The firms that build destacking robots and press feeders keep asking us for a suction holder for a double-sheet sensor. It sits among the ordinary cups on the robot's tooling and pulls the top steel blank flat against the sensor, so the line stops if two blanks are stuck together. I'd put it in the catalogue at a middle price and expect about 300 a year. We're a small turning and milling shop: there's money for one simple mould and no other tooling, and one fitter with hand tools builds them.

Customers fit their own sensor. It has an M42 x 1.5 thread, is up to 70 mm long with a cable or plug at the back, and must lock at the height they set. Vacuum is 0.6 to 0.8 bar below atmosphere, through an 8 mm hose. Blanks are mostly oily, some dry, and can slant 15 degrees any way. Stack heights vary, so on a level blank it needs 35 mm of give, without ever pressing harder than 80 N, or thin blanks bow. It carries 4 kg, sensor included. It must survive a blank that stays stuck while the robot pulls away at full vacuum, and a 300 N sideways knock on the cup. The cup has to fit a 120 mm gap between its neighbours, and the whole thing should stay under 2.2 kg without the sensor. Plan on ten million picks, rubber aside.

The tooling has clamps for 25 mm round tube, so bring an arm that fits them; it comes in from above at a slant. The setter needs to aim the holder 12 degrees each way, and then it must stay put. Operators should be able to swap the holder by hand, with no tools, and not lose that aim.

**Design reasoning**

## What pulls on it

The cup must be a ring, because the sensor fills its middle. Between lip lands of 97.6 and 47.4 mm there are 5,720 mm². That gives 340 N at 0.6 bar, against 39 N for the 4 kg, and 460 N at 0.8 bar. I take 550 N as the stuck-blank load, which leaves a fifth in hand.

On a slanted blank one support takes up first. It sees about 550 × 49 / (49 + 41) = 300 N before the far lip peels.

## Levelling round a sensor

| Option | At the brief's limits | Verdict |
|---|---|---|
| One ball joint behind the sensor | Pivot about 80 mm above the blank; the lip swings 80 × sin 15° = 21 mm sideways. It also needs a separate sprung slide | Loses |
| Soft bellows round a fixed sensor | 100 × sin 15° = 26 mm of height difference across the lip, and the sensor stays aslant | Loses |
| Three sprung rods round the sensor, each with a ball joint on the cup's flange | Balls 34 mm above the blank, so 34 × sin 15° = 9 mm of swing; the same rods give the stroke | Chosen |

The rods stand on a 40.5 mm radius. That leaves 60 mm between the sleeves for the sensor, and the carrier above is open for its cable.

**Stroke.** The rod is 107.5 mm between shoulders. The bush reaches 21.5 mm above the guide's centre and the sleeve 47 mm below it, which leaves 39 mm.

**Tilt.** The angle joints swing 18° across their mouths. In the worst direction one joint takes the whole tilt, and the rods themselves lean about 1°, so the flange gets about 17°. In the best direction it gets 18 / cos 30° = 20.8°. The balls are 70.7 mm apart, so 15° uses 18 mm of stroke.

**Springs.** 1 mm wire, 11 mm mean diameter and 19 coils give 70,000 / (8 × 11³ × 19) = 0.35 N/mm. Fitted lengths of 66.5 to 27.5 mm, from 81 free, give 5 to 18.5 N each. Three make 55 N at full stroke, plus roughly 10 N of hanging weight.

## Guides that must lean

When the flange tilts by 17°, the balls draw in towards its axis by up to 1.8 mm. On a dry blank the lip sticks, and the balls move 9 mm sideways. Bushes fixed in a plate would bend the rods and bind.

So each bush has a ball crown that runs in the carrier's hole, between two O-rings that centre it. It rocks 5°, and conical faces land on the plate at about 5.3° as a stop. Spherical bearings would rock too, but nothing in them would bring the rod upright.

A knock of 300 N puts about 100 N on each rod. At the bush's nose that is 100 × 95.6 / 49.5 mm³ = 193 MPa. At the lower thread's root it is 100 × 26.6 / 10.7 mm³ = 250 MPa. Hence hardened stainless rods.

## Aim and swap kept apart

The swivel stays on the robot's side and the quick-change joint sits below it, so a swap can't disturb the aim.

| Job | Choice | What loses |
|---|---|---|
| Swap | T-shaped tongue in a slot, a stop pin and a hand-pulled index plunger | Bolts need a tool; a dovetail needs a fit on slanted faces |
| Aim | 28.5 mm ball, a usual size in press tooling, in a hinged clamp with one screw | Two single-axis clamps need two screws and a longer arm |

**Swivel torque.** Square to the carrier, the pull acts 97.5 mm from the ball. If all of it came at 17°, the lever would be 140 mm: 550 × 0.14 = 77 N·m. The knock is worst along the slot, at 300 × 0.218 = 65 N·m.

**Swivel grip.** An M8 screw at 25 N·m pulls 25 / (0.2 × 0.008) = 15.6 kN. The hinge turns that into 15.6 × 41.5 / 21.5 = 30 kN on the ball. At a friction of 0.12, two jaws hold 2 × 0.12 × 30 kN × 14.25 mm = 103 N·m. The ball must be degreased, and the figure assumes that the seats bear all over.

**Ball neck.** At 13 mm diameter it sees 70 N·m / 216 mm³ = 325 MPa, so ball and clamp are steel.

**Carrier joint.** The carrier's foot is let into the tongue and held by two M6 screws, 5.5 mm above its lower edge. The pull tips it with up to 45 N·m, or 4.1 kN a screw. At 10 N·m each screw is preloaded to 8.3 kN.

## Vacuum and sensor

An inner lip keeps vacuum off the sensor's thread. The blank lies on twelve ribs round the sensor, whose face is set level with them. The hose fitting stands 37 mm from the axis, sunk 3 mm into the flange, and a drilling leads on into the chamber. A lock ring on the sensor's thread is drawn towards the flange by three screws, which jams the thread at the chosen height. A grub screw would bruise it.

The hose hangs free behind the carrier. The sensor's cable leaves between the rods or up through the carrier.

## Pieces for 300 a year

Bar and plate suit this volume. The one mould goes to the rubber.

| Piece | Material | Process and what it asks |
|---|---|---|
| Suction ring | NBR | Moulded on its insert; the mould parts above the lips, so no flash on the sealing faces |
| Ring insert | Aluminium 6061-T6 | Turned from hollow bar, drilled |
| Flange | Aluminium 6061-T6 | Turned; thread and pilot in one chucking; hub milled |
| Lock ring | Aluminium 7075-T6 | Turned from hollow bar, outline milled |
| Carrier, tongue, coupling block | Aluminium 6061-T6 | Milled from plate; mating features in one set-up |
| Guide bush | Phosphor bronze | Turned; crown and bore in one chucking |
| Sleeve | Aluminium 6061-T6 | Turned, flats milled |
| Rod | Stainless 420 | Turned, hardened, ground centreless |
| Springs | Hard-drawn stainless wire | Coiled, all three alike |
| Mount ball | 42CrMo4 | Turned; ball and neck in one pass |
| Clamp body, cap | 42CrMo4 | Milled |
| Arm tube | Aluminium 6061-T6 | Turned from tube, cross-drilled |
| Spacer | 11SMnPb30 | Turned |

Bought: angle joints to DIN 71802, the M16 index plunger, a G1/8 push-in fitting, an angled plug to suit the sensor, hardened washers, lock nuts, O-rings, pins and screws.

## Building it from the cup up

1. Screw the flange to the suction ring, then fit the hose fitting and lock ring.
2. Screw each rod into its angle joint, and the joints into the flange.
3. Stand the rods upright in a fork; thread on springs, sleeves and lower O-rings, then the carrier, upper O-rings and bushes.
4. Add washers and nuts, then the tongue.
5. Pin the arm tube to the clamp body, screw the ball into the block and close the clamp on the ball. Then slide the holder in and fit the plunger through its spacer.

The suction ring comes off by five screws. A worn bush unscrews from above once its nut is off. One fitter can build it with hand tools, the fork, a collet for the ball sockets and a vice for the three pins.

## Check against the brief

| Target | Verdict |
|---|---|
| 15° slant, oily blank | Met: about 17° |
| 15° slant, dry blank | Missed in part: the guides allow 15° with 100 mm of leg, but the rods then lean 5° against the tilt, and the joints' 18° stop it at about 13° in the worst direction; it gets about 11° near full stroke, and an estimated 10° if lowered leaning. Lowered 12° aslant, the balls end 9 + 18 × tan 12° = 13 mm aside on 95 mm of leg, so before release the guides must rock at least 8° and the joints swing at least 23°, unless the buyer, who is still to be asked, can accept 10° on dry blanks. That takes larger balls, as a thinner neck would fail the knock, and thicker guide O-rings; whether both fit is to be checked |
| 70 mm sensor | Met by estimate with a cable or angled plug; missed with a straight plug, about 13° of tilt. So an angled plug to suit the sensor comes with the holder, at some cost |
| M42 x 1.5, locks at set height | Met: the flange has that thread, and the lock ring jams it |
| 8 mm hose | Met: 8 mm push-in fitting |
| 35 mm of give | Met: 39 mm |
| At most 80 N | Met at rest: about 65 N. The shock of landing is to be tested |
| 4 kg | Met: 340 N of suction at 0.6 bar |
| Stuck blank | To be tested: the stresses above are within the materials, and an angle joint's neck sees 300 × 8.2 / 12.3 = 200 MPa, but the swivel's grip rests on friction |
| 300 N knock | Probably missed, to be tested: at the lip it tips the flange onto the angle joints' stops with 300 × 34 mm = 10 N·m. If one 5 mm stud neck takes it all, that is 830 MPa, and the stud bends. The bought studs must give way to our own, turned from 42CrMo4 and hardened to yield above 1,100 MPa; the sockets that they snap into and the M6 threads have to be worked out for the same 10 N·m. The model below has neither these stronger joints nor the wider rock and swing for dry blanks, and it can't be released until both are done, bar the wider rock and swing if the buyer accepts 10° on dry blanks |
| 120 mm gap | Met on a level blank: 100 mm lip. Not shown at a 15° slant, where the lip swings out to 50 × cos 15° + 34 × sin 15° = 57.1 mm on one side, or 59.1 with 2 mm of sway, against 60. A 107 mm lip would reach 60.5 mm before any sway. The short lip's seal and the sway, which is an estimate, are to be tested; beyond 2.9 mm of sway the guide O-rings must be stiffer |
| 2.2 kg | Met by estimate: 1.9 kg |
| Ten million picks | To be tested; springs reach about 580 MPa, and wear of the bushes and angle joints has still to be worked out |
| 25 mm tube clamps | Met: 25 mm arm tube |
| 12° of aim | Met: 14° with the arm rising past the block; less if it lies along the block. That it stays put isn't shown: the grip rests on friction, and a knock along the slot twists the ball's M12 thread with 300 × 0.195 = 58.5 N·m, against 60 of tightening plus threadlocker; its hold is to be measured |
| Swap by hand, aim kept | Met for the holder and its hose, which lets go at the push-in collar. A sensor with a fixed cable needs a plug in that cable, which isn't in the model yet |
| Middle price | Not costed; to be done before release, stronger joints and angled plug included |

Trade-offs I accept:
- The cup floats sideways, an estimated 2 mm at 1 g, so the neighbouring cups must steer the blank.
- The robot must not press past the stroke: only the springs' light load is meant to reach the angle joints' stops.
- The rods have no wipers, so dirt can reach the bushes. I accept that only if the life test passes with dirty rods; otherwise each bush needs a wiper.

design.py (build123d, millimetres) builds the pieces and their assembly, and ends with product, the parts list, where each made piece names the folder of its shop programs. Its other words: bodies: what moves as one, the first standing still; joins: how the copies of a body hold; joints: a tree, each at 0 in the pose drawn; after: joints that move first; holds_by: the pair that keeps a setting, or hand, or load; stops: copies that meet at the end of a range; loops: pins that close a linkage; springs: their two ends; cables: drawn only; order: each copy with the way it comes from, and how far; show: about six seconds of the product at work; stands: false if it is held, hung or bolted down; mounted: what a wall, door or bench holds; comes_out: pulls right out; bends: pressed aside as the other moves; part_of: the larger machine; in_place: wound, tied or threaded where it sits; carries: the load of its use; yearly: how many are made in a year; spec: the ratings, loads, sizes and flows of such a product; turn: leaves its place by turning; aside: pushed off its place meanwhile; tools: tool points with their payload. Part 1 of 2:

FILE: design.py
"""Sprung, self-levelling suction holder for a double-sheet sensor, on its quick-change coupling and swivel arm."""

import math

from build123d import *


CORE = {5: 4.2, 6: 5, 8: 6.8, 12: 10.2}  # tap drills
CLEAR = {5: 5.5, 6: 6.6, 8: 9}  # clearance holes
PITCH = {5: 0.8, 6: 1, 8: 1.25, 12: 1.75}
EDGE = 0.5  # edge breaks and lead-ins
SPRING_PIN_D, SPRING_PIN_WALL, SPRING_PIN_CHAMFER, SPRING_PIN_SLOT = 5, 1, 1, 0.6  # ISO 8752, in drilled holes

# Suction ring: z = 0 is the lips' plane
LIP_D, RUBBER_D, RING_H, SHOULDER_Z, SHOULDER_W = 100, 92, 17, 4.3, 1.5
LIP_TIP, LIP_LAND = 0.8, 1.2  # thickness and width of a lip's rim
INNER_LIP_D = 45  # the inner lip keeps the vacuum off the sensor's thread
ROOF_Z, ROOF_IN_D, ROOF_OUT_D = 3, 57, 88  # the vacuum chamber
PADS, PAD_H, PAD_W, PAD_L = 12, 1.2, 4, 9  # the sheet lies on these ribs
INSERT_D, INSERT_BORE, INSERT_H = 90, 50, 12  # vulcanised in
ANCHOR_W, ANCHOR_DEPTH = 3, 1  # the groove between the insert's two collars
INSERT_TAP, INSERT_DRILL = 8.8, 10
PORT_R, PORT_ANGLE = 37, 90  # the hose stands outside the sweep of the lock ring's ears
PORT_BORE = 6
PORT_D, PORT_PITCH, PORT_CORE = 9.73, 0.907, 8.8  # G1/8 to ISO 228
PORT_SEAL, PORT_CORD = 10, 1.5  # O-ring
PORT_GROOVE_W, PORT_GROOVE_DEPTH = 2, 1.15
PORT_SEAT_D, PORT_SEAT_DEPTH = 15, 3  # a spot face sinks the fitting below those ears

# Flange: z = 0 is its underside
FLANGE_D, FLANGE_T, HUB_H = 100, 8.5, 15.5
HUB_TOP = FLANGE_T + HUB_H
SENSOR_D, SENSOR_PITCH = 42, 1.5  # M42 x 1.5, the usual thread of double-sheet sensors
SENSOR_BORE, SENSOR_BORE_DEPTH = 43, 11
PILOT_D, PILOT_H = INSERT_BORE - 0.1, 3  # centres the suction ring
SPIGOT_D, SPIGOT_H = 45, 1  # centres the lock ring
RING_SCREW, RING_SCREW_R, RING_SCREW_HEAD, RING_SCREW_SINK = 5, 38.5, 11.2, 11.4
SCREW_L = 16  # of all the M5 and M6 screws
RING_SCREW_ANGLES = (30, 150, 210, 270, 330)  # the port takes the sixth place
STUD_FACE, SIDE_FACE, FACE_START = 24, 26.5, 9  # the hub's flats, from the axis
STUD_ANGLES, STUD_ASIDE, STUD_Z = (330, 90, 210), 21, FLANGE_T + 8.5
STUD_TAP, STUD_DRILL = 14, 15.5  # the holes run out into the sensor's bore; the studs stop short of it
EAR_R, EAR_D, EAR_ANGLES, EAR_FILLET = 27, 11, (60, 180, 300), 3.5
LOCK_D, LOCK_H, LOCK_SCREW = 51, 6, 6
LOCK_TAP, LOCK_DRILL = 12, 14

# Angle joint after DIN 71802: 10 mm ball, M6
BALL_D, SOCKET_D, SHANK_D, SOCKET_L, SOCKET_MOUTH = 10, 14.8, 10, 25, 4.3
STUD_REACH, STUD_NECK, STUD_AF, STUD_HEX = 11, 5, 8, 2.8
STUD_THREAD, SOCKET_THREAD = 12.5, 11.5
CLIP_WIRE, CLIP_Z = 1, 7.5
SWING = 18  # across the mouth, as the standard gives; there the stud's neck meets the socket, and stops the flange's tilt

# Rod, washers and spring
ROD_D, ROD_PLAY, ROD_L, ROD_SCREW, ROD_TOP = 8, 0.04, 107.5, 6, 9.5
ROD_AF, ROD_FLAT_Z, ROD_FLAT_L = 7, 4, 8  # spanner flats, inside the spring; they never reach the bush
ROD_FOOT, ROD_RUN_OUT, ROD_BREAK = 11, 1.5, 0.1  # the threads have no relief: they run out inside the washers
WASHER_D, WASHER_HOLE, WASHER_T = 18, 6.4, 1.6  # ISO 7093, hardened: at 6 N m the rod's shoulder presses on it with 330 MPa
NUT_AF, NUT_HEX, NUT_H = 10, 5.2, 7  # ISO 7040
SPRING_D, SPRING_WIRE = 12, 1
SPRING_COILS, SPRING_FREE = 19, 81  # 5 to 18.5 N, and 160 to 580 MPa over the whole stroke, for ten million strokes

# Carrier: z = 0 is the plate's middle, about which the guides rock
CARRIER_D, CARRIER_T, GUIDE_R, GUIDE_ANGLES = 104, 11, 40.5, (0, 120, 240)
OPENING_D, BOSS_D, OPENING_FILLET = 76, 24, 9  # room for the sensor's plug and cable, with a boss round each guide
FOOT_H, FOOT_L, FOOT_LET_IN = 15, 5, 3
FOOT_SCREW, FOOT_SCREW_Y, FOOT_TAP, FOOT_DRILL = 6, 22, 12, 15
GUIDE_HOLE, RECESS_D, RECESS_DEPTH, RECESS_BREAK = 12.5, 20, 1.9, 0.2

# Each guide rocks between two O-rings of 90 Shore A, which centre it and seal nothing. The faces that press them are cones of the rock's angle:
# at the stop they lie flat on the plate, so a ring is never squeezed lower than its recess is deep.
# Upright, a ring is squeezed by 11% and fills 58% of its gland; on the stop, by 37% and 89%, on one side only.
# The rim swings outward as it comes down, so it lands 0.85 wide: a knock of 300 N presses there with 190 MPa.
CUSHION_BORE, CUSHION_CORD, ROCK_STOP = 13, 3, 5.5
ROCK = 5  # clear of the stop

# Guide bush and sleeve: z = 0 as in the carrier
GUIDE_D, GUIDE_AF, GUIDE_FACE, GUIDE_BREAK = 21, 17, 6.5, 0.1  # the rims of collar and sleeve stand 1 clear of the plate
COLLAR_H, COLLAR_FLAT, NECK_D, NECK_H = 6.5, 4.5, 13, 8.5
BUSH_TOP = GUIDE_FACE + COLLAR_H + NECK_H
STEM_D, CROWN_D = 10.7, GUIDE_HOLE - 0.05  # the crown is a ball that runs in the carrier's hole
GUIDE_THREAD, GUIDE_PITCH, BUSH_END, NOSE_L = 12, 1, 17, 3
WEB_T, WEB_HOLE, POCKET_D = 2.5, 8.5, 13  # the bush's nose bottoms on this web of the sleeve at 5 N m, with 65 MPa; the spring seats under it
SLEEVE_L, SLEEVE_RIM, SLEEVE_FLAT = 40.5, 2.5, 10  # the flats leave the rim whole, for the O-ring and the stop
SLEEVE_END, POCKET_END = GUIDE_FACE + SLEEVE_L, BUSH_END + WEB_T
SPRING_SEAT = SOCKET_L + WASHER_T  # from the ball
LEG_OUT = SPRING_SEAT + ROD_L - BUSH_TOP  # from the ball to the guide's centre, on the upper stop
LEG_IN = SPRING_SEAT + SLEEVE_END  # and on the lower stop

# Coupling: x runs along the slot, y up from its middle, z = 0 is the back
COUPLING_L, BLOCK_T, BLOCK_UP, BLOCK_DOWN = 80, 26, 46.5, 33.5
BLOCK_CORNER, BLOCK_CHAMFER = (16.5, 8), 2
WALL_T, HEAD_W, HEAD_T, NECK_W, TONGUE_T = 12, 50.5, 8.5, 39, 16
SLIDE_PLAY, NECK_PLAY = 0.1, 1
RELIEF_W, RELIEF_DEPTH, TONGUE_CHAMFER = 40, 0.8, 0.4
LEAD_IN, LEAD_ANGLE = 1.5, 30  # the end that enters the slot is tapered all round
CARRIER_Y = -12  # the carrier's middle
FOOT_SINK_D, FOOT_SINK_DEPTH = 11, 7
STOP_L, STOP_X, STOP_Y = 20, 33, 10  # the tongue comes home against this pin
NOTCH_W, NOTCH_DEPTH = 7, 8.5
INDEX_D, INDEX_DEPTH = 8.4, 9  # the lock pin's hole: it finds it with the stop 0.2 out either way

# Index plunger
PLUNGER_AT, PLUNGER_AF, PLUNGER_HEX = (-9, -7), 19, 10
PLUNGER_D, PLUNGER_PITCH, PLUNGER_THREAD, PIN_D, PIN_TRAVEL = 16, 1.5, 26, 8, 8
KNOB_D, KNOB_H, KNOB_NECK_D, KNOB_NECK_H, KNOB_CONE_H, KNOB_RIM_H = 33, 34, 19, 11, 10, 6.5
SPACER_D, SPACER_L = 21, PLUNGER_THREAD - WALL_T

# Swivel: the jaws' x runs along the arm, z across them, from the ball's centre
MOUNT_Y, MOUNT_OUT, MOUNT_SCREW = 36, 20.5, 12
MOUNT_BALL, MOUNT_END, MOUNT_NECK, MOUNT_THREAD = 28.5, 12.5, 13, 18  # the 28.5 mm ball of press tooling
MOUNT_COLLAR_D, MOUNT_COLLAR_H, MOUNT_AF, MOUNT_RELIEF_D, MOUNT_RELIEF_W, MOUNT_FILLET = 20, 5, 17, 9.5, 3, 1
JAW_W = 21
CAP_FACE, CAP_TIP, CAP_BACK, CAP_TOP, CAP_BELLY, CAP_ROUND = 2, -7, -20.5, 27.5, 32, 2
BODY_FACE, BODY_BACK, BODY_TOP, BODY_HEEL, BODY_ROUND = 3.5, 18, 27, 14, 5
CLAMP_SCREW, CLAMP_SCREW_Y, CLAMP_SCREW_L = 8, 20, 30
KNUCKLE_R, HINGE_Y = 6, -21.5
HINGE_X = CAP_FACE - KNUCKLE_R
HINGE_D, HINGE_L, HINGE_SEAT, HINGE_HOLE = 6, 20, 5.97, 6.2  # ISO 8734, pressed into the fork; it carries 14.5 kN in double shear
TAB_W, FORK_W, FORK_FILLET, KNUCKLE_ROOM = 8.9, 9.2, 3.5, 7
ARM_D, ARM_CONE = 25, 12
ARM_L, ARM_BORE, TANG_D, TANG_L, TANG_PLAY, TANG_CHAMFER = 125, 17, 18, 24, 0.06, 1
ARM_PIN_L, ARM_PIN_AT = 24, 15.5  # the cross pin that carries the holder's moment into the tube

# Hose fitting: round, with a hexagon inside, as the hub leaves no room for a spanner
HOSE_D, FITTING_D, FITTING_H, FITTING_COLLAR = 8, 13.8, 15.5, 2.5
FITTING_KEY, FITTING_THREAD, FITTING_GRIP = 5, 5, 13.5

LEAN, LEAN_WAY, YAW, CARRIER_AT, ARM_RISE = 20.6, 132, -7.3, (-25.2, 25.7), 26
# Where the threads bring the spanner flats to rest
BUSH_TURNS, SLEEVE_TURNS, ROD_TURNS, PLUNGER_TURN = (-70, -65, -117), (-7, -117, -107), (110, 90, 150), 10
HOSE_RUN = [  # what carries it, a point and its heading, from the carrier's middle
    ("carrier", (-16, 57, -7), (-0.45, 0.2, 0.87)),
    ("arm", (-52, 64, 56), (-0.42, 0.05, 0.9)),
    ("arm", (-75, 66, 119), (-0.27, 0, 0.96))]

UP, DOWN = (Align.CENTER, Align.CENTER, Align.MIN), (Align.CENTER, Align.CENTER, Align.MAX)


def polar(r, angle, aside=0):
    """The point r out along angle, and aside to the left of that line."""
    c, s = math.cos(math.radians(angle)), math.sin(math.radians(angle))
    return (r * c - aside * s, r * s + aside * c)


def tangent_point(point, centre, r, side):
    """Where a line from point touches the circle; side 1 is anticlockwise from the point, seen from the centre."""
    dx, dy = point[0] - centre[0], point[1] - centre[1]
    x, y = polar(r, math.degrees(math.atan2(dy, dx) + side * math.acos(r / math.hypot(dx, dy))))
    return (centre[0] + x, centre[1] + y)


def turned(points, mode=Mode.ADD):
    """Revolves a half section (r, z) about Z, in the part that is being built."""
    with BuildSketch(Plane.XZ) as half:
        Polygon(*points, align=None)
    revolve(half.sketch, axis=Axis.Z, mode=mode)


def blind_hole(place, d, depth):
    """Down from place, with the drill's 140 degree point."""
    with Locations(place):
        Cylinder(d / 2, depth, align=DOWN, mode=Mode.SUBTRACT)
        with Locations((0, 0, -depth)):
            Cone(0, d / 2, d / 2 * math.tan(math.radians(20)), align=DOWN, mode=Mode.SUBTRACT)


def blind_thread(place, d, tapped, drilled):
    blind_hole(place, CORE[d], drilled)
    with Locations(place):
        Cylinder(d / 2, tapped, align=DOWN, mode=Mode.SUBTRACT)


def spanner_flats(af, top, depth):
    with Locations((af / 2 + 5, 0, top), (-af / 2 - 5, 0, top)):
        Box(10, af * 2, depth, align=DOWN, mode=Mode.SUBTRACT)


RING_SCREWS = [polar(RING_SCREW_R, a) for a in RING_SCREW_ANGLES]
EARS = [polar(EAR_R, a) for a in EAR_ANGLES]
GUIDES = [polar(GUIDE_R, a) for a in GUIDE_ANGLES]
PORT = polar(PORT_R, PORT_ANGLE)
STUDS = [Plane((*polar(STUD_FACE, a, STUD_ASIDE), STUD_Z), x_dir=(0, 0, 1), z_dir=(*polar(1, a), 0)).location for a in STUD_ANGLES]
INSERT_Z = RING_H - INSERT_H


def insert_section():
    r, groove = INSERT_D / 2, (INSERT_H - ANCHOR_W) / 2
    return [(INSERT_BORE / 2, 0), (r, 0), (r, groove), (r - ANCHOR_DEPTH, groove), (r - ANCHOR_DEPTH, groove + ANCHOR_W),
            (r, groove + ANCHOR_W), (r, INSERT_H), (INSERT_BORE / 2, INSERT_H)]


def make_ring_insert():
    with BuildPart() as insert:
        turned(insert_section())
        chamfer(insert.edges().group_by(Axis.Z)[-1].sort_by(SortBy.RADIUS)[0], EDGE)
        for x, y in RING_SCREWS:
            blind_thread(Pos(x, y, INSERT_H), RING_SCREW, INSERT_TAP, INSERT_DRILL)
        with Locations((*PORT, INSERT_H)):
            Hole(PORT_BORE / 2)
        with BuildSketch(Plane.XY.offset(INSERT_H)), Locations(PORT):
            Circle(PORT_SEAL / 2 + PORT_GROOVE_W)
            Circle(PORT_SEAL / 2, mode=Mode.SUBTRACT)
        extrude(amount=-PORT_GROOVE_DEPTH, mode=Mode.SUBTRACT)
    return insert.part


def make_suction_ring():
    lip, inner, body = LIP_D / 2, INNER_LIP_D / 2, RUBBER_D / 2
    pocket = [(r, z + INSERT_Z) for r, z in insert_section()[1:-1]]
    with BuildPart() as ring:
        with BuildSketch(Plane.XZ) as half:
            Polygon((inner, 0), (inner + LIP_LAND, 0), (ROOF_IN_D / 2, ROOF_Z), (ROOF_OUT_D / 2, ROOF_Z), (lip - LIP_LAND, 0), (lip, 0), (lip, LIP_TIP),
                    (body + SHOULDER_W, SHOULDER_Z), (body, SHOULDER_Z), (body, RING_H), *pocket[::-1], (INSERT_BORE / 2, INSERT_Z),
                    (INSERT_BORE / 2, ROOF_Z), (inner, LIP_TIP), align=None)
            fillet(half.vertices().sort_by_distance((body + SHOULDER_W, SHOULDER_Z))[0], 1.5)
            fillet(half.vertices().sort_by_distance((body, SHOULDER_Z))[0], EDGE)
        revolve(axis=Axis.Z)
        with BuildSketch(Plane.XY.offset(ROOF_Z)), PolarLocations((ROOF_IN_D + ROOF_OUT_D) / 4, PADS, start_angle=PORT_ANGLE + 180 / PADS):
            SlotOverall(PAD_L, PAD_W)
        extrude(amount=-PAD_H)
        with Locations((*PORT, INSERT_Z)):
            Hole(PORT_BORE / 2 + 0.5)
    return ring.part


def hub_outline():
    """A pinwheel: each stud stands beside the bore, so that its thread has room."""
    corners = []
    for a in STUD_ANGLES:
        start, ear = polar(STUD_FACE, a, FACE_START), polar(EAR_R, a - 30)
        corners += [ear, tangent_point(start, ear, EAR_D / 2, -1), start, polar(STUD_FACE, a, SIDE_FACE), polar(0, a, SIDE_FACE)]
    with BuildSketch() as hub:
        Polygon(*corners, align=None)
        with Locations(EARS):
            Circle(EAR_D / 2)
        roots = [Vector(polar(SIDE_FACE, a, -EAR_D / 2)) for a in EAR_ANGLES]
        fillet([hub.vertices().sort_by_distance(p)[0] for p in roots], EAR_FILLET)
    return hub.sketch


def make_flange():
    bore, floor = SENSOR_BORE / 2, HUB_TOP - SENSOR_BORE_DEPTH
    with BuildPart() as flange:
        Cylinder(FLANGE_D / 2, FLANGE_T, align=UP)
        chamfer(flange.edges().filter_by(GeomType.CIRCLE), EDGE)
        Cylinder(PILOT_D / 2, PILOT_H, align=DOWN)
        chamfer(flange.edges().group_by(Axis.Z)[0], EDGE)
        extrude(Pos(0, 0, FLANGE_T) * hub_outline(), amount=HUB_H, dir=(0, 0, 1))
        with Locations((0, 0, HUB_TOP)):
            Cylinder(SPIGOT_D / 2, SPIGOT_H, align=UP)
        turned([(0, -PILOT_H), (SENSOR_D / 2, -PILOT_H), (SENSOR_D / 2, floor - EDGE), (bore, floor), (bore, HUB_TOP + SPIGOT_H), (0, HUB_TOP + SPIGOT_H)], Mode.SUBTRACT)
        with Locations([(x, y, FLANGE_T) for x, y in RING_SCREWS]):
            CounterSinkHole(CLEAR[RING_SCREW] / 2, RING_SCREW_SINK / 2, FLANGE_T, counter_sink_angle=90)
        with Locations((*PORT, FLANGE_T)):
            CounterBoreHole(PORT_D / 2, PORT_SEAT_D / 2, PORT_SEAT_DEPTH, FLANGE_T)
        for x, y in EARS:
            blind_thread(Pos(x, y, HUB_TOP), LOCK_SCREW, LOCK_TAP, LOCK_DRILL)
        for place in STUDS:
            blind_thread(place, ROD_SCREW, STUD_TAP, STUD_DRILL)
    return flange.part


def lock_outline():
    with BuildSketch() as outline:
        Circle(LOCK_D / 2)
        with Locations(EARS):
            Circle(EAR_D / 2)
        fillet(outline.vertices().filter_by(lambda v: abs(Vector(v).length - LOCK_D / 2) < 0.01 and min((Vector(v) - Vector(e)).length for e in EARS) < EAR_D), EAR_FILLET)
    return outline.sketch


def make_lock_ring():
    """With no sensor it lies on the hub. On a sensor's thread it is set 0.3 to 0.8 clear of the hub, by thirds of a turn: its ears
    pass over the fitting and inside the hose. Its three screws, at 1.5 N m, then jam that thread against the flange's."""
    with BuildPart() as ring:
        extrude(lock_outline(), amount=LOCK_H, dir=(0, 0, 1))
        Hole(SENSOR_D / 2)
        Cylinder(SPIGOT_D / 2 + 0.05, SPIGOT_H + 0.1, align=UP, mode=Mode.SUBTRACT)
        with Locations(EARS):
            Hole(CLEAR[LOCK_SCREW] / 2)
    return ring.part


def make_rod():
    r, t = (ROD_D - ROD_PLAY) / 2, ROD_SCREW / 2

    def end(length):
        return [(r, -ROD_BREAK), (r - ROD_BREAK, 0), (t, 0), (t, length - 0.7), (t - 0.7, length), (0, length)]

    with BuildPart() as rod:
        turned([(x, -z) for x, z in end(ROD_FOOT)[::-1]] + [(x, ROD_L + z) for x, z in end(ROD_TOP)])
        spanner_flats(ROD_AF, ROD_FLAT_Z + ROD_FLAT_L, ROD_FLAT_L)
    return rod.part


def make_spring(fitted):
    with BuildPart() as spring:
        Cylinder(SPRING_D / 2, fitted, align=UP)
        Hole(SPRING_D / 2 - SPRING_WIRE)
    return spring.part


def rocker_face(r):
    """How far the conical face of collar or sleeve stands from the guide's centre, at that radius."""
    return GUIDE_FACE - (GUIDE_D / 2 - r) * math.tan(math.radians(ROCK_STOP))


def make_guide_bush():
    r, stem, t, collar, nose = GUIDE_D / 2, STEM_D / 2, GUIDE_THREAD / 2, GUIDE_FACE + COLLAR_H, NOSE_L - BUSH_END
    flank, neck = t - stem, -rocker_face(t)
    with BuildPart() as bush:
        turned([(0, -BUSH_END), (stem - GUIDE_BREAK, -BUSH_END), (stem, GUIDE_BREAK - BUSH_END), (stem, nose), (t, nose + flank), (t, neck - flank), (stem, neck),
                (stem, rocker_face(stem)), (r, GUIDE_FACE), (r, collar - EDGE), (r - EDGE, collar),
                (NECK_D / 2, collar), (NECK_D / 2, BUSH_TOP - EDGE), (NECK_D / 2 - EDGE, BUSH_TOP), (0, BUSH_TOP)])
        Sphere(CROWN_D / 2)
        Hole(ROD_D / 2)
        chamfer(bush.edges().filter_by(GeomType.CIRCLE).filter_by(lambda e: abs(e.radius - ROD_D / 2) < 0.01), 0.3)
        spanner_flats(GUIDE_AF, collar, COLLAR_FLAT)
    return bush.part


def make_sleeve():
    """z = 0 is the guide's centre."""
    r, t, core, web, pocket = GUIDE_D / 2, GUIDE_THREAD / 2, (GUIDE_THREAD - GUIDE_PITCH) / 2, WEB_HOLE / 2, POCKET_D / 2
    tapped = 1.5 * GUIDE_PITCH - BUSH_END
    with BuildPart() as sleeve:
        turned([(t, -rocker_face(t)), (t, tapped), (core, tapped), (core, -BUSH_END), (web, -BUSH_END), (web, -POCKET_END), (pocket, -POCKET_END),
                (pocket, EDGE - SLEEVE_END), (pocket + EDGE, -SLEEVE_END), (r - EDGE, -SLEEVE_END), (r, EDGE - SLEEVE_END), (r, -GUIDE_FACE)])
        spanner_flats(GUIDE_AF, -GUIDE_FACE - SLEEVE_RIM, SLEEVE_FLAT)
    return sleeve.part


def carrier_outline():
    r, half = CARRIER_D / 2, COUPLING_L / 2
    x, y = tangent_point((-r, half), (0, 0), r, -1)
    with BuildSketch() as outline:
        with BuildLine():
            Polyline((x, y), (-r, half), (-r, -half), (x, -y))
            ThreePointArc((x, -y), (r, 0), (x, y))
        make_face()
    return outline.sketch


def opening_outline():
    with BuildSketch() as outline:
        Circle(OPENING_D / 2)
        with Locations(GUIDES):
            Circle(BOSS_D / 2, mode=Mode.SUBTRACT)
        fillet(outline.vertices().filter_by(lambda v: abs(Vector(v).length - OPENING_D / 2) < 0.01), OPENING_FILLET)
    return outline.sketch


def make_carrier():
    r, top = CARRIER_D / 2, CARRIER_T / 2
    with BuildPart() as carrier:
        extrude(Pos(0, 0, -top) * carrier_outline(), amount=FOOT_H, dir=(0, 0, 1))
        with Locations((FOOT_L, 0, top)):
            Box(CARRIER_D, 2 * CARRIER_D, FOOT_H, align=UP, mode=Mode.SUBTRACT)
        extrude(opening_outline(), amount=CARRIER_T, both=True, mode=Mode.SUBTRACT)
        with Locations(GUIDES):
            Hole(GUIDE_HOLE / 2)
            with Locations(Pos(0, 0, top), Pos(0, 0, -top) * Rot(180, 0, 0)):
                Cylinder(RECESS_D / 2, RECESS_DEPTH, align=DOWN, mode=Mode.SUBTRACT)
        chamfer(carrier.edges().filter_by(GeomType.CIRCLE).filter_by(lambda e: abs(e.radius - GUIDE_HOLE / 2) < 0.01), RECESS_BREAK)
        chamfer(carrier.edges().filter_by(GeomType.CIRCLE).filter_by(lambda e: abs(e.radius - RECESS_D / 2) < 0.01 and abs(e.center().Z) > top - 0.01), RECESS_BREAK)
        for y in (-FOOT_SCREW_Y, FOOT_SCREW_Y):
            blind_thread(Pos(-r, y, 0) * Rot(0, -90, 0), FOOT_SCREW, FOOT_TAP, FOOT_DRILL)
    return carrier.part


FOOT_Y = CARRIER_Y - CARRIER_T / 2  # the lower wall of the tongue's groove


def tongue_outline(relief=0, inset=0):
    back = [(RELIEF_W / 2, relief), (RELIEF_W / 2, 0)] if relief else []
    head, neck = HEAD_W / 2 - inset, NECK_W / 2 - inset
    half = [*back, (head, inset), (head, HEAD_T - inset), (neck, HEAD_T - inset), (neck, TONGUE_T - inset)]
    with BuildSketch(Plane.YZ) as outline:
        Polygon(*half, *[(-y, z) for y, z in half[::-1]], align=None)
    return outline.sketch


def make_tongue():
    end, lead = COUPLING_L / 2, LEAD_IN / math.tan(math.radians(LEAD_ANGLE))
    with BuildPart() as tongue:
        extrude(tongue_outline(RELIEF_DEPTH), amount=end, both=True)
        chamfer(tongue.faces().sort_by(Axis.X)[0].edges(), TONGUE_CHAMFER)
        loft([Pos(-end, 0, 0) * tongue_outline(), Pos(end - lead, 0, 0) * tongue_outline(), Pos(end, 0, 0) * tongue_outline(inset=LEAD_IN)], ruled=True, mode=Mode.INTERSECT)
        with Locations((0, FOOT_Y + FOOT_H / 2, TONGUE_T)):
            Box(COUPLING_L, FOOT_H + SLIDE_PLAY, FOOT_LET_IN, align=DOWN, mode=Mode.SUBTRACT)
        with Locations(Rot(0, 180, 0)):
            with Locations((FOOT_SCREW_Y, CARRIER_Y), (-FOOT_SCREW_Y, CARRIER_Y)):
                CounterBoreHole(CLEAR[FOOT_SCREW] / 2, FOOT_SINK_D / 2, FOOT_SINK_DEPTH, TONGUE_T)
        index = Pos(*PLUNGER_AT, RELIEF_DEPTH) * Rot(0, 180, 0)
        blind_hole(index, INDEX_D, INDEX_DEPTH)
        with Locations(index):
            Cone(INDEX_D / 2, INDEX_D / 2 + EDGE, EDGE, align=DOWN, mode=Mode.SUBTRACT)
        with BuildSketch(), Locations((STOP_X - SPRING_PIN_D / 2 + 10, STOP_Y)):
            SlotOverall(20, NOTCH_W)
        extrude(amount=NOTCH_DEPTH, mode=Mode.SUBTRACT)
    return tongue.part


def block_outline():
    half, (along, down) = COUPLING_L / 2, BLOCK_CORNER
    return [(-half, -BLOCK_DOWN), (half, -BLOCK_DOWN), (half, BLOCK_UP - down), (half - along, BLOCK_UP), (along - half, BLOCK_UP), (-half, BLOCK_UP - down)]


def make_coupling_block():
    with BuildPart() as block:
        with BuildSketch():
            Polygon(*block_outline(), align=None)
        extrude(amount=BLOCK_T)
        chamfer(block.edges().filter_by(Axis.X).group_by(Axis.Y)[0], BLOCK_CHAMFER)
        with Locations((0, 0, WALL_T)):
            Box(COUPLING_L, HEAD_W + SLIDE_PLAY, HEAD_T + SLIDE_PLAY, align=UP, mode=Mode.SUBTRACT)
            Box(COUPLING_L, NECK_W + NECK_PLAY, BLOCK_T, align=UP, mode=Mode.SUBTRACT)
        for x, y, d in ((0, MOUNT_Y, MOUNT_SCREW), (*PLUNGER_AT, PLUNGER_D), (STOP_X, STOP_Y, SPRING_PIN_D)):
            with Locations((x, y)):
                Hole(d / 2)
    return block.part


def make_spacer():
    with BuildPart() as spacer:
        Cylinder(SPACER_D / 2, SPACER_L, align=UP)
        Hole(PLUNGER_D / 2 + 0.1)
        chamfer(spacer.edges().filter_by(GeomType.CIRCLE), 0.3)
    return spacer.part


def make_mount_ball():
    """z = 0 bears on the block; the ball is at +z."""
    t, relief, collar = MOUNT_SCREW / 2, MOUNT_RELIEF_D / 2, MOUNT_COLLAR_D / 2
    with BuildPart() as mount:
        with Locations((0, 0, MOUNT_OUT)):
            Sphere(MOUNT_BALL / 2)
        split(bisect_by=Plane.XY.offset(MOUNT_OUT + MOUNT_END), keep=Keep.BOTTOM)
        turned([(0, -MOUNT_THREAD), (t - 1.2, -MOUNT_THREAD), (t, 1.2 - MOUNT_THREAD), (t, -MOUNT_RELIEF_W), (relief, -MOUNT_RELIEF_W), (relief, 0),
                (collar, 0), (collar, MOUNT_COLLAR_H), (MOUNT_NECK / 2, MOUNT_COLLAR_H), (MOUNT_NECK / 2, MOUNT_OUT), (0, MOUNT_OUT)])
        fillet(mount.edges().filter_by(GeomType.CIRCLE).filter_by(lambda e: abs(e.radius - MOUNT_NECK / 2) < 0.01), MOUNT_FILLET)
        spanner_flats(MOUNT_AF, MOUNT_COLLAR_H, MOUNT_COLLAR_H)
    return mount.part


def cap_outline():
    belly, hinge = (CAP_BACK + CAP_BELLY, 0), (HINGE_X, HINGE_Y)
    tip = (CAP_TIP, CAP_TOP)
    brow = tangent_point(tip, belly, CAP_BELLY, 1)
    chin_way = math.degrees(math.atan2(HINGE_Y, HINGE_X - belly[0]) - math.acos((CAP_BELLY - KNUCKLE_R) / math.dist(belly, hinge)))
    chin, knuckle = Vector(belly) + Vector(polar(CAP_BELLY, chin_way)), Vector(hinge) + Vector(polar(KNUCKLE_R, chin_way))
    with BuildSketch() as outline:
        with BuildLine():
            Polyline((CAP_FACE, HINGE_Y), (CAP_FACE, CAP_TOP), tip, brow)
            ThreePointArc(brow, (CAP_BACK, 0), chin)
            Line(chin, knuckle)
            ThreePointArc(knuckle, (HINGE_X, HINGE_Y - KNUCKLE_R), (CAP_FACE, HINGE_Y))
        make_face()
        fillet(outline.vertices().sort_by_distance(tip)[0], 3)
    return outline.sketch


def make_clamp_cap():
    with BuildPart() as cap:
        extrude(cap_outline(), amount=JAW_W / 2, both=True)
        fillet([e for side in cap.faces().filter_by(Axis.Z) for e in side.edges()], CAP_ROUND)
        for side in (1, -1):
            with BuildSketch(Plane.XY.offset(side * TAB_W / 2)), Locations((HINGE_X - KNUCKLE_ROOM, HINGE_Y + KNUCKLE_ROOM)):
                RectangleRounded(30, 30, KNUCKLE_ROOM, align=(Align.MIN, Align.MAX))
            extrude(amount=side * JAW_W, mode=Mode.SUBTRACT)
        with BuildSketch(Plane.YZ):  # the ear's top is arched
            Rectangle(2 * CAP_TOP, 2 * JAW_W, align=(Align.MIN, Align.CENTER))
            Circle(CAP_TOP, mode=Mode.SUBTRACT)
        extrude(amount=CAP_BACK, both=True, mode=Mode.SUBTRACT)
        Sphere(MOUNT_BALL / 2, mode=Mode.SUBTRACT)
        with Locations(Rot(0, 90, 0)):
            Cylinder(MOUNT_BALL / 2, CAP_FACE, align=UP, mode=Mode.SUBTRACT)
            with Locations((0, CLAMP_SCREW_Y)):
                Hole(CLAMP_SCREW / 2)
        with Locations((HINGE_X, HINGE_Y)):
            Hole(HINGE_HOLE / 2)
    return cap.part


def body_outline():
    low, root = HINGE_Y - KNUCKLE_R, (BODY_FACE, HINGE_Y + KNUCKLE_R)
    with BuildSketch() as outline:
        with BuildLine():
            Polyline((HINGE_X, low), (BODY_BACK, low), (BODY_BACK, BODY_TOP), (BODY_FACE, BODY_TOP), root, (HINGE_X, root[1]))
            ThreePointArc((HINGE_X, root[1]), (HINGE_X - KNUCKLE_R, HINGE_Y), (HINGE_X, low))
        make_face()
        for corner, r in ((root, FORK_FILLET), ((BODY_BACK, low), BODY_HEEL)):
            fillet(outline.vertices().sort_by_distance(corner)[0], r)
    return outline.sketch


def make_clamp_body():
    with BuildPart() as body:
        extrude(body_outline(), amount=JAW_W / 2, both=True)
        fillet(body.edges().filter_by(Axis.X).group_by(Axis.Y)[-1], BODY_ROUND)
        with Locations((BODY_FACE, HINGE_Y)):
            Box(30, 30, FORK_W, align=(Align.MAX, Align.CENTER, Align.CENTER), mode=Mode.SUBTRACT)
        with Locations(Pos(BODY_BACK, 0, 0) * Rot(0, 90, 0)):
            Cylinder((TANG_D - TANG_PLAY) / 2, TANG_L, align=UP)
            with Locations((0, CLAMP_SCREW_Y)):
                Hole(CLEAR[CLAMP_SCREW] / 2)
        chamfer(body.faces().sort_by(Axis.X)[-1].edges(), TANG_CHAMFER)
        Sphere(MOUNT_BALL / 2, mode=Mode.SUBTRACT)
        with Locations((HINGE_X, HINGE_Y)):
            Hole(HINGE_SEAT / 2)
        with Locations((BODY_BACK + ARM_PIN_AT, 0)):
            Hole(SPRING_PIN_D / 2)
    return body.part


def make_arm_tube():
    r, seat, bore = ARM_D / 2, TANG_D / 2, ARM_BORE / 2
    with BuildPart() as tube:
        turned([(seat + EDGE, 0), (JAW_W / 2, 0), (r, ARM_CONE), (r, ARM_L - EDGE), (r - EDGE, ARM_L), (bore, ARM_L),
                (bore, TANG_L + 2), (seat, TANG_L + 1.5), (seat, EDGE)])
        with Locations(Pos(0, 0, ARM_PIN_AT) * Rot(0, 90, 0)):
            Hole(SPRING_PIN_D / 2)
    return tube.part


def make_ball_socket():
    """The ball's centre is the origin; the mouth looks along +x."""
    mouth = STUD_NECK / 2 / math.cos(math.radians(SWING)) + SOCKET_MOUTH * math.tan(math.radians(SWING))
    with BuildPart() as socket:
        Sphere(SOCKET_D / 2)
        Cylinder(SHANK_D / 2, SOCKET_L, align=UP)
        with Locations((0, 0, CLIP_Z)):
            Torus(SHANK_D / 2 - 0.1, CLIP_WIRE / 2)  # the safety clip
        with Locations(Rot(0, 90, 0)):
            with Locations((0, 0, SOCKET_MOUTH)):
                Cylinder(SOCKET_D / 2 - 1.2, SOCKET_D, align=UP, mode=Mode.SUBTRACT)
        Sphere(BALL_D / 2 + 0.03, mode=Mode.SUBTRACT)
        with Locations(Rot(0, 90, 0)):
            Cylinder(mouth, SOCKET_MOUTH, align=UP, mode=Mode.SUBTRACT)  # the bore of the snap ring
        with Locations((0, 0, SOCKET_L)):
            Cylinder(ROD_SCREW / 2, SOCKET_THREAD, align=DOWN, mode=Mode.SUBTRACT)
    return socket.part


def make_ball_stud():
    """z = 0 is the shoulder."""
    with BuildPart() as stud:
        Cylinder(ROD_SCREW / 2, STUD_THREAD, align=DOWN)
        chamfer(stud.edges().group_by(Axis.Z)[0], 0.6)
        with BuildSketch():
            RegularPolygon(STUD_AF / 2, 6, major_radius=False)
        extrude(amount=STUD_HEX)
        Cylinder(STUD_NECK / 2, STUD_REACH, align=UP)
        with Locations((0, 0, STUD_REACH)):
            Sphere(BALL_D / 2)
    return stud.part


def make_plunger_body():
    with BuildPart() as body:
        Cylinder(PLUNGER_D / 2, PLUNGER_THREAD, align=DOWN)
        chamfer(body.edges().group_by(Axis.Z)[0], 0.6 * PLUNGER_PITCH)
        add(hexagon(PLUNGER_AF, PLUNGER_HEX))
        Hole(PIN_D / 2 + 0.03)
    return body.part


def make_plunger_knob():
    r, neck, low = KNOB_D / 2, KNOB_NECK_D / 2, PLUNGER_HEX
    waist, top = low + KNOB_NECK_H, low + KNOB_H
    rim = waist + KNOB_CONE_H
    seam = rim + KNOB_RIM_H
    with BuildPart() as knob:
        with Locations((0, 0, low)):
            Cylinder(PIN_D / 2 - 0.02, PLUNGER_HEX + PLUNGER_THREAD + PIN_TRAVEL, align=DOWN)
        chamfer(knob.edges().group_by(Axis.Z)[0], 0.6)
        with BuildSketch(Plane.XZ) as half:
            with BuildLine():
                Polyline((0, top), (0, low), (neck, low), (neck, waist), (r + 0.3, rim), (r - 0.7, seam), (r - 1.3, seam), (r - 1.5, seam + 2))
                Spline((r - 1.5, seam + 2), (0, top), tangents=((-0.8, 1), (-1, 0)))
            make_face()
            fillet([half.vertices().sort_by_distance(p)[0] for p in ((neck, waist), (r, rim))], 2)
        revolve(axis=Axis.Z)
    return knob.part


def make_fitting_body():
    with BuildPart() as body:
        Cylinder(FITTING_D / 2, FITTING_H, align=UP)
        chamfer(body.edges().group_by(Axis.Z)[-1], 0.6)
        Cylinder(PORT_D / 2, FITTING_THREAD, align=DOWN)
        chamfer(body.edges().group_by(Axis.Z)[0], 0.6 * PORT_PITCH)
        hex_socket(FITTING_KEY, FITTING_H, FITTING_H + FITTING_THREAD)
        with Locations((0, 0, FITTING_H)):
            Cylinder(HOSE_D / 2 + 0.1, FITTING_GRIP, align=DOWN, mode=Mode.SUBTRACT)  # the hose stops here
            Cylinder(HOSE_D / 2 + 1, 6, align=DOWN, mode=Mode.SUBTRACT)  # room for the collar's sleeve
    return body.part


def make_fitting_collar():
    with BuildPart() as collar:
        with Locations((0, 0, FITTING_H + FITTING_COLLAR)):
            Cylinder(HOSE_D / 2 + 0.95, FITTING_COLLAR + 4.5, align=DOWN)
            Cylinder(HOSE_D / 2 + 2, FITTING_COLLAR - 1.1, align=DOWN)
        Hole(HOSE_D / 2 + 0.1)
    return collar.part


def hexagon(af, height):
    """A hexagon with its corners turned off at both ends."""
    r = af / 2
    with BuildPart(mode=Mode.PRIVATE) as prism:
        with BuildSketch():
            RegularPolygon(r, 6, major_radius=False)
        extrude(amount=height)
        turned([(0, 0), (r - 0.05, 0), (1.2 * r, 0.12 * r), (1.2 * r, height - 0.12 * r), (r - 0.05, height), (0, height)], Mode.INTERSECT)
    return prism.part


def hex_socket(af, top, depth):
    with BuildSketch(Plane.XY.offset(top)) as key:
        RegularPolygon(af / 2, 6, major_radius=False)
    extrude(key.sketch, amount=-depth, mode=Mode.SUBTRACT)


def make_cap_screw(d, length):
    """ISO 4762."""
    head, key = {6: (10, 5), 8: (13, 6)}[d]
    with BuildPart() as screw:
        turned([(0, -length), (d / 2 - 0.6, -length), (d / 2, 0.6 - length), (d / 2, 0), (head / 2, 0), (head / 2, 0.9 * d), (0.45 * head, d), (0, d)])
        hex_socket(key, d, 0.55 * d)
    return screw.part


def make_countersunk_screw():
    """ISO 10642."""
    t, head = RING_SCREW / 2, RING_SCREW_HEAD / 2
    with BuildPart() as screw:
        turned([(0, -SCREW_L), (t - EDGE, -SCREW_L), (t, EDGE - SCREW_L), (t, t - head), (head, 0), (0, 0)])
        hex_socket(0.6 * RING_SCREW, 0, 0.44 * RING_SCREW)
    return screw.part


def make_lock_nut():
    with BuildPart() as nut:
        add(hexagon(NUT_AF, NUT_HEX))
        Cylinder(NUT_AF / 2 - 0.3, NUT_H, align=UP)
        fillet(nut.edges().group_by(Axis.Z)[-1], 1)
        Hole(ROD_SCREW / 2)
    return nut.part


def make_washer():
    with BuildPart() as washer:
        Cylinder(WASHER_D / 2, WASHER_T, align=UP)
        Hole(WASHER_HOLE / 2)
    return washer.part


def make_spring_pin(length):
    """It runs down from z = 0; the slot faces -y, and is laid in the line of the load."""
    with BuildPart() as pin:
        with Locations((0, 0, -length / 2)):
            Cylinder(SPRING_PIN_D / 2, length)
            chamfer(pin.edges().filter_by(GeomType.CIRCLE), SPRING_PIN_CHAMFER, 0.5 * SPRING_PIN_WALL)
            Cylinder(SPRING_PIN_D / 2 - SPRING_PIN_WALL, length, mode=Mode.SUBTRACT)
        with Locations((0, -SPRING_PIN_D / 2, -length / 2)):
            Box(SPRING_PIN_SLOT, SPRING_PIN_D, length, mode=Mode.SUBTRACT)
    return pin.part


def make_dowel_pin(d, length):
    """ISO 8734; the chamfered end, at z = 0, goes in first."""
    with BuildPart() as pin:
        turned([(0, 0), (0.45 * d, 0), (d / 2, 0.2 * d), (d / 2, length), (0, length)])
        fillet(pin.edges().group_by(Axis.Z)[-1], 0.08 * d)
    return pin.part


def make_o_ring(bore, cord):
    with BuildPart() as ring:
        Torus((bore + cord) / 2, cord / 2)
    return ring.part


def at(place, x=0, y=0, z=0):
    return list((place * Pos(x, y, z)).position)


def way(place, x=0, y=0, z=0):
    return list(Vector(at(place, x, y, z)) - place.position)


FLANGE = Pos(0, 0, RING_H)
BALLS = [Vector(at(FLANGE * stud, z=STUD_REACH)) for stud in STUDS]
LEANING = Pos(*CARRIER_AT) * Rot(0, 0, LEAN_WAY) * Rot(0, LEAN, 0) * Rot(0, 0, YAW - LEAN_WAY)
SPAN = Vector(at(LEANING, *GUIDES[0])) - BALLS[0]
CARRIER = Pos(0, 0, math.sqrt(LEG_OUT**2 - SPAN.X**2 - SPAN.Y**2) - SPAN.Z) * LEANING
PIVOTS = [Vector(at(CARRIER, *g)) for g in GUIDES]
LENGTHS = [(p - b).length for p, b in zip(PIVOTS, BALLS)]
AXES = [(p - b).normalized() for p, b in zip(PIVOTS, BALLS)]
FITTED = [length - SPRING_SEAT - POCKET_END for length in LENGTHS]


def along(origin, axis, toward):
    """A place whose z is the axis, and whose x looks as nearly as it can toward the other direction."""
    return Plane(origin, x_dir=Vector(toward) - axis * axis.dot(Vector(toward)), z_dir=axis).location

LEGS = [along(b, u, way(s, z=-1)) for b, u, s in zip(BALLS, AXES, STUDS)]
ROCKERS = [along(p, u, way(CARRIER, x=1)) for p, u in zip(PIVOTS, AXES)]
TONGUE = CARRIER * Plane((FOOT_LET_IN - CARRIER_D / 2 - TONGUE_T, 0, -CARRIER_Y), x_dir=(0, 1, 0), z_dir=(1, 0, 0)).location
BLOCK = TONGUE * Pos(0, 0, -WALL_T - SLIDE_PLAY / 2)
SPACER = BLOCK * Pos(*PLUNGER_AT) * Rot(0, 180, 0)
PLUNGER = SPACER * Pos(0, 0, SPACER_L)
CLAMP = BLOCK * Pos(0, MOUNT_Y, -MOUNT_OUT) * Rot(0, 0, ARM_RISE)
ARM = CLAMP * Pos(BODY_BACK, 0, 0) * Rot(0, 90, 0)
FITTING = FLANGE * Pos(*PORT, FLANGE_T - PORT_SEAT_DEPTH)
CUSHION_Z = (rocker_face((CUSHION_BORE + CUSHION_CORD) / 2) + CARRIER_T / 2 - RECESS_DEPTH) / 2

if __name__ == "__main__":
    rod, bush, sleeve, washer, nut = make_rod(), make_guide_bush(), make_sleeve(), make_washer(), make_lock_nut()
    socket, stud, cushion = make_ball_socket(), make_ball_stud(), make_o_ring(CUSHION_BORE, CUSHION_CORD)
    cap_screw, ring_screw = make_cap_screw(LOCK_SCREW, SCREW_L), make_countersunk_screw()
    assembly = Compound(children=[
        ARM * make_arm_tube(),  # Arm tube-1
        CLAMP * make_clamp_body(),  # Clamp body-1
        CLAMP * make_clamp_cap(),  # Clamp cap-1
        CLAMP * Pos(BODY_BACK + ARM_PIN_AT, 0, ARM_PIN_L / 2) * make_spring_pin(ARM_PIN_L),  # Arm pin-1
        CLAMP * Pos(HINGE_X, HINGE_Y, HINGE_L / 2) * Rot(180, 0, 0) * make_dowel_pin(HINGE_D, HINGE_L),  # Hinge pin-1
        ARM * Pos(0, CLAMP_SCREW_Y) * make_cap_screw(CLAMP_SCREW, CLAMP_SCREW_L),  # Clamp screw-1
        BLOCK * Pos(0, MOUNT_Y) * Rot(0, 180, 0) * make_mount_ball(),  # Mount ball-1
        BLOCK * make_coupling_block(),  # Coupling block-1
        BLOCK * Pos(STOP_X, STOP_Y, STOP_L) * Rot(0, 0, 90) * make_spring_pin(STOP_L),  # Stop pin-1
        SPACER * make_spacer(),  # Spacer-1
        PLUNGER * Rot(0, 0, PLUNGER_TURN) * make_plunger_body(),  # Plunger body-1
        PLUNGER * make_plunger_knob(),  # Plunger knob-1
        TONGUE * make_tongue(),  # Tongue-1
        *[TONGUE * Pos(x, CARRIER_Y, FOOT_SINK_DEPTH) * Rot(0, 180, 0) * cap_screw for x in (-FOOT_SCREW_Y, FOOT_SCREW_Y)],  # Carrier screw
        CARRIER * make_carrier(),  # Carrier-1
        *[CARRIER * Pos(*g, z) * cushion for z in (CUSHION_Z, -CUSHION_Z) for g in GUIDES],  # Guide O-ring
        *[p * Rot(0, 0, a) * bush for p, a in zip(ROCKERS, BUSH_TURNS)],  # Guide bush
        *[p * Rot(0, 0, a) * sleeve for p, a in zip(ROCKERS, SLEEVE_TURNS)],  # Sleeve
        *[p * Pos(0, 0, SPRING_SEAT) * Rot(0, 0, a) * rod for p, a in zip(LEGS, ROD_TURNS)],  # Rod
        *[p * Pos(0, 0, z) * washer for z in (SOCKET_L, SPRING_SEAT + ROD_L) for p in LEGS],  # Washer
        *[p * Pos(0, 0, SPRING_SEAT + ROD_L + WASHER_T) * nut for p in LEGS],  # Lock nut
        LEGS[0] * Pos(0, 0, SPRING_SEAT) * make_spring(FITTED[0]),  # Outer spring-1
        LEGS[1] * Pos(0, 0, SPRING_SEAT) * make_spring(FITTED[1]),  # Rear spring-1
        LEGS[2] * Pos(0, 0, SPRING_SEAT) * make_spring(FITTED[2]),  # Front spring-1
        *[p * socket for p in LEGS],  # Ball socket
        *[FLANGE * p * stud for p in STUDS],  # Ball stud
        FLANGE * make_flange(),  # Flange-1
        FLANGE * Pos(0, 0, HUB_TOP) * make_lock_ring(),  # Lock ring-1
        *[FLANGE * Pos(*p, HUB_TOP + LOCK_H) * cap_screw for p in EARS],  # Lock screw
        FITTING * make_fitting_body(),  # Fitting body-1
        FITTING * make_fitting_collar(),  # Fitting collar-1
        *[FLANGE * Pos(*p, FLANGE_T - (RING_SCREW_SINK - RING_SCREW_HEAD) / 2) * ring_screw for p in RING_SCREWS],  # Ring screw
        FLANGE * Pos(*PORT, -PORT_GROOVE_DEPTH / 2) * make_o_ring(PORT_SEAL, PORT_CORD),  # Port O-ring-1
        Pos(0, 0, INSERT_Z) * make_ring_insert(),  # Ring insert-1
        make_suction_ring(),  # Suction ring-1
    ])


def thread(male, d, pitch, start, end):
    return {"male": male, "d": d, "pitch": pitch, "from": list(start), "to": list(end)}


def made(name, material, finish, **more):
    return {name: {"folder": name.lower().replace(" ", "_"), "material": material, "finish": finish, **more}}


def spring_pin(length, grams):
    return {"bought": f"slotted spring pin ISO 8752 5 x {length}, heavy duty, 17.54 kN", "material": "spring steel", "finish": "oiled spring steel", "grams": grams}


ALUMINIUM, BLACK = "aluminium 6061-T6", "black anodised"
TOUGH = "alloy steel 42CrMo4"  # bought quenched and tempered
ANGLE_JOINT = f"angle ball joint DIN 71802 CS 10, M6, with safety clip, swing {SWING} degrees"
INDEX_PLUNGER = "index plunger M16x1.5, pin 8, travel 8, thread 26 long, mushroom knob 33, spring 10 to 30 N"
PUSH_IN = "push-in pneumatic fitting G1/8, 8 mm tube, round body, 5 mm inner hexagon, with sealing ring, for vacuum"
NAMES = ("outer", "rear", "front")
SPRINGS = [f"{n.capitalize()} spring-1" for n in NAMES]
TRAVELS = [[round(length - end, 3) for end in (LEG_OUT, LEG_IN)] for length in LENGTHS]
LEG_NUMBERS = (1, 2, 3)


def upright(axis):
    """The tilt and lean that bring a guide square to the carrier."""
    across = axis.cross(Vector(1, 0, 0) if abs(axis.X) < abs(axis.Y) else Vector(0, 1, 0)).normalized()
    normal = Vector(way(CARRIER, z=1))
    return {"tilt": -math.degrees(math.atan2(normal.dot(axis.cross(across)), normal.dot(axis))), "lean": math.degrees(math.asin(normal.dot(across)))}


def pressed(*strokes):
    """The rods pushed in so far from their upper stops; None leaves a rod to follow."""
    return {f"{n} stroke": t[0] + s for n, t, s in zip(NAMES, TRAVELS, strokes) if s is not None}


UPRIGHT = [upright(u) for u in AXES]
CENTRED = {"outer rock.tilt": UPRIGHT[0]["tilt"], "outer rock.lean": UPRIGHT[0]["lean"], "rear rock.lean": UPRIGHT[1]["lean"]}
# The outer ball joint, with the flange square to its rod
SQUARE = {"tilt": AXES[0].get_angle(Vector(way(STUDS[0], z=1))) - 90, "lean": 7, "turn": -2.5}
UNTWISTED = {"outer rock.turn": 0, "level.lean": SQUARE["lean"]}
STROKE = LEG_OUT - LEG_IN
HALF = STROKE / 2
GIVE = list(0.1 * (AXES[0] - Vector(way(CARRIER, z=1))).normalized())  # the way that the outer rod leans in its hole
BETWEEN_LEGS = list((AXES[0] + 3 * AXES[1] + AXES[2]).normalized())  # nearest to the rear rod, which stands highest

# Ratings. The flange tilts 17 degrees any way, and nearly 21 at best, before an angle joint stops it; that takes 24 of the rods' 39 mm.
# Until a rod bottoms or the cup is knocked, only the springs load that stop: 1.7 N m, or 140 MPa in a stud's neck.
# A knock of 300 N at the lip loads it with 10 N m, or 830 MPa if one neck takes it all, and that bends the bought stud.
# On a dry blank the lip sticks and the guides must rock for it: there it levels to about 13 degrees in the worst direction, to 11 near full stroke, or to 10 if it is lowered leaning.
# The sensor stands between the sleeves. One of 80 mm, or of 70 with an angled plug, leaves the whole tilt;
# one of 70 with a straight plug leaves 13 degrees, and one of 100 leaves 7.
# The cup floats, as a tripod must: with its sensor it sways 2 mm at 1 g. The blank is steered by the tooling's other cups.

product = {
    "name": "Sprung suction holder for a double-sheet sensor",
    "yearly": 300,
    "pieces": {
        **made("Arm tube", ALUMINIUM, BLACK),
        **made("Clamp body", TOUGH, "blackened steel"),
        **made("Clamp cap", TOUGH, "blackened steel"),
        **made("Mount ball", TOUGH, "blackened steel", threads=[thread(True, MOUNT_SCREW, PITCH[MOUNT_SCREW], (0, 0, -MOUNT_RELIEF_W), (0, 0, -MOUNT_THREAD))]),
        **made("Coupling block", ALUMINIUM, "aluminium", threads=[thread(False, MOUNT_SCREW, PITCH[MOUNT_SCREW], (0, MOUNT_Y, 0), (0, MOUNT_Y, BLOCK_T)),
                                                                 thread(False, PLUNGER_D, PLUNGER_PITCH, (*PLUNGER_AT, 0), (*PLUNGER_AT, WALL_T))]),
        **made("Spacer", "free-cutting steel 11SMnPb30", "blackened steel"),
        **made("Tongue", ALUMINIUM, "aluminium"),
        **made("Carrier", ALUMINIUM, "aluminium"),
        **made("Guide bush", "phosphor bronze", "bronze", threads=[thread(True, GUIDE_THREAD, GUIDE_PITCH, (0, 0, -GUIDE_FACE), (0, 0, NOSE_L - BUSH_END))]),
        **made("Sleeve", ALUMINIUM, BLACK, threads=[thread(False, GUIDE_THREAD, GUIDE_PITCH, (0, 0, -rocker_face(GUIDE_THREAD / 2)), (0, 0, 1.5 * GUIDE_PITCH - BUSH_END))]),
        **made("Rod", "stainless steel 420", "stainless steel"),
        **made("Outer spring", "stainless steel 304", "stainless steel"),
        **made("Rear spring", "stainless steel 304", "stainless steel"),
        **made("Front spring", "stainless steel 304", "stainless steel"),
        **made("Flange", ALUMINIUM, "aluminium"),
        **made("Lock ring", "aluminium 7075-T6", BLACK),
        **made("Ring insert", ALUMINIUM, "aluminium"),
        **made("Suction ring", "rubber NBR", "#3a32a0 rubber"),
        "Ball socket": {"bought": ANGLE_JOINT, "material": "steel", "finish": "zinc steel", "grams": 17,
                        "threads": [thread(False, ROD_SCREW, 1, (0, 0, SOCKET_L), (0, 0, SOCKET_L - SOCKET_THREAD))]},
        "Ball stud": {"bought": ANGLE_JOINT, "material": "steel", "finish": "zinc steel", "grams": 8, "threads": [thread(True, ROD_SCREW, 1, (0, 0, 0), (0, 0, -STUD_THREAD))]},
        "Plunger body": {"bought": INDEX_PLUNGER, "material": "steel", "finish": "blackened steel", "grams": 50,
                         "threads": [thread(True, PLUNGER_D, PLUNGER_PITCH, (0, 0, -1), (0, 0, -PLUNGER_THREAD))]},
        "Plunger knob": {"bought": INDEX_PLUNGER, "material": "steel pin, blackened, with a pa6 knob", "finish": "black plastic", "grams": 38},
        "Fitting body": {"bought": PUSH_IN, "material": "brass", "finish": "nickel", "grams": 14, "threads": [thread(True, PORT_D, PORT_PITCH, (0, 0, 0), (0, 0, -FITTING_THREAD))]},
        "Fitting collar": {"bought": PUSH_IN, "material": "pom", "finish": "grey plastic", "grams": 0.4},
        "Washer": {"bought": "large or penny washer ISO7093 M6, 18 x 1.6, 300 HV, zinc steel", "material": "hardened steel, 300 HV", "finish": "zinc steel", "grams": 2.8},
        "Lock nut": {"bought": "ISO7040 M6", "finish": "zinc steel"},
        "Clamp screw": {"bought": "ISO4762 M8x30", "finish": "blackened steel"},  # class 12.9
        "Carrier screw": {"bought": "ISO4762 M6x16", "finish": "blackened steel"},
        "Lock screw": {"bought": "ISO4762 M6x16", "finish": "blackened steel"},
        "Ring screw": {"bought": "ISO10642 M5x16", "finish": "blackened steel"},
        "Arm pin": spring_pin(ARM_PIN_L, 2.2),
        "Hinge pin": {"bought": "hardened dowel pin 6 m6 x 20, steel, ISO 8734", "material": "hardened steel, 60 HRC", "finish": "ground steel", "grams": 4.4},
        "Stop pin": spring_pin(STOP_L, 1.8),
        "Guide O-ring": {"bought": "ORING 13x3", "material": "rubber NBR, 90 Shore A"},
        "Port O-ring": {"bought": "ORING 10x1.5", "material": "rubber NBR"},
    },
    "bodies": {
        "arm": ["Arm tube-1", "Arm pin-1", "Clamp body-1", "Clamp cap-1", "Hinge pin-1", "Clamp screw-1"],
        "block": ["Mount ball-1", "Coupling block-1", "Stop pin-1", "Spacer-1", "Plunger body-1"],
        "knob": ["Plunger knob-1"],
        "carrier": ["Tongue-1", "Carrier-1", "Carrier screw-1", "Carrier screw-2", *[f"Guide O-ring-{k + 1}" for k in range(6)]],
        **{f"{n} guide": [f"Guide bush-{k}", f"Sleeve-{k}"] for k, n in zip(LEG_NUMBERS, NAMES)},
        **{f"{n} rod": [f"Rod-{k}", f"Washer-{k}", f"Washer-{k + 3}", f"Lock nut-{k}", f"Ball socket-{k}", s] for k, n, s in zip(LEG_NUMBERS, NAMES, SPRINGS)},
        "flange": ["Flange-1", "Lock ring-1", "Fitting body-1", "Fitting collar-1", "Port O-ring-1", "Ring insert-1", "Suction ring-1",
                   *[f"{n}-{k}" for n in ("Ball stud", "Lock screw") for k in LEG_NUMBERS], *[f"Ring screw-{k + 1}" for k in range(len(RING_SCREWS))]],
    },
    # Retaining compound takes the tang's play. The mount ball is tightened to 60 N m, with high-strength threadlocker; the rods, their nuts
    # and the ball studs to 6 N m, and the sleeves to 5. Every other thread gets medium threadlocker, but for the sensor's, the fitting's,
    # the nylon nuts', and those of the clamp screw and the lock screws, which are set on site.
    "joins": [["Arm tube-1", "Clamp body-1", "glue"], ["Arm pin-1", "Clamp body-1", "press"], ["Hinge pin-1", "Clamp body-1", "press"],
              ["Stop pin-1", "Coupling block-1", "press"], ["Suction ring-1", "Ring insert-1", "overmould"]],
    "joints": [
        {"name": "swivel", "type": "ball", "on": "arm", "moves": "block", "at": at(CLAMP), "axis": way(CLAMP, z=1),
         "range": {"tilt": [-14, 14], "lean": [-14, 14], "turn": [-170, 90]}, "holds_by": ["Clamp cap-1", "Mount ball-1"]},
        # Pulled by hand; the plunger's own spring puts it back.
        {"name": "lock pin", "type": "slide", "on": "block", "moves": "knob", "at": at(PLUNGER), "axis": way(PLUNGER, z=1), "range": [0, PIN_TRAVEL], "holds_by": "hand"},
        {"name": "coupling", "type": "slide", "on": "block", "moves": "carrier", "at": at(TONGUE), "axis": way(TONGUE, x=-1), "range": [0, COUPLING_L],
         "after": {"lock pin": PIN_TRAVEL}, "comes_out": True, "holds_by": ["Plunger knob-1", "Tongue-1"]},
        *[{"name": f"{n} rock", "type": "ball", "on": "carrier", "moves": f"{n} guide", "at": list(p), "axis": list(u),
           "range": {**{w: [v - ROCK, v + ROCK] for w, v in square.items()}, "turn": [-5, 5]}, "holds_by": "load",
           "after": {**UNTWISTED, **{f"{n} rock.{w}": v for w, v in square.items()}, **pressed(HALF, HALF, HALF)}} for n, p, u, square in zip(NAMES, PIVOTS, AXES, UPRIGHT)],
        *[{"name": f"{n} stroke", "type": "slide", "on": f"{n} guide", "moves": f"{n} rod", "at": list(p), "axis": list(u), "range": t,
           "after": {**CENTRED, **pressed(*(None if m == n else HALF for m in NAMES))}} for n, p, u, t in zip(NAMES, PIVOTS, AXES, TRAVELS)],
        # The three angle joints are alike: the outer one is this joint, the others close the loops.
        # Each is free about its stud; the other two limit that turn, so it has the range of the swing
        {"name": "level", "type": "ball", "on": "outer rod", "moves": "flange", "at": list(BALLS[0]), "axis": way(STUDS[0], z=1),
         "range": {w: [v - SWING, v + SWING] for w, v in SQUARE.items()}, "after": CENTRED, "holds_by": "load"},
    ],
    "loops": [{"type": "ball", "between": [f"{n} rod", "flange"], "at": list(b), "axis": list(u)} for n, b, u in zip(NAMES[1:], BALLS[1:], AXES[1:])],
    "stops": [{"joint": f"{n} stroke", "at": end, "between": pair} for k, n, t in zip(LEG_NUMBERS, NAMES, TRAVELS)
              for end, pair in zip(t, ([f"Washer-{k + 3}", f"Guide bush-{k}"], [f"Washer-{k}", f"Sleeve-{k}"]))]
    + [{"joint": "level.tilt", "at": SQUARE["tilt"] + end, "between": ["Ball stud-1", "Ball socket-1"]} for end in (-SWING, SWING)]
    + [{"joint": "coupling", "at": 0, "between": ["Tongue-1", "Stop pin-1"]}],
    "springs": [{"copy": s, "from": [f"{n} rod", at(leg, z=SPRING_SEAT)], "to": [f"{n} guide", at(p, z=-POCKET_END)]} for s, n, leg, p in zip(SPRINGS, NAMES, LEGS, ROCKERS)],
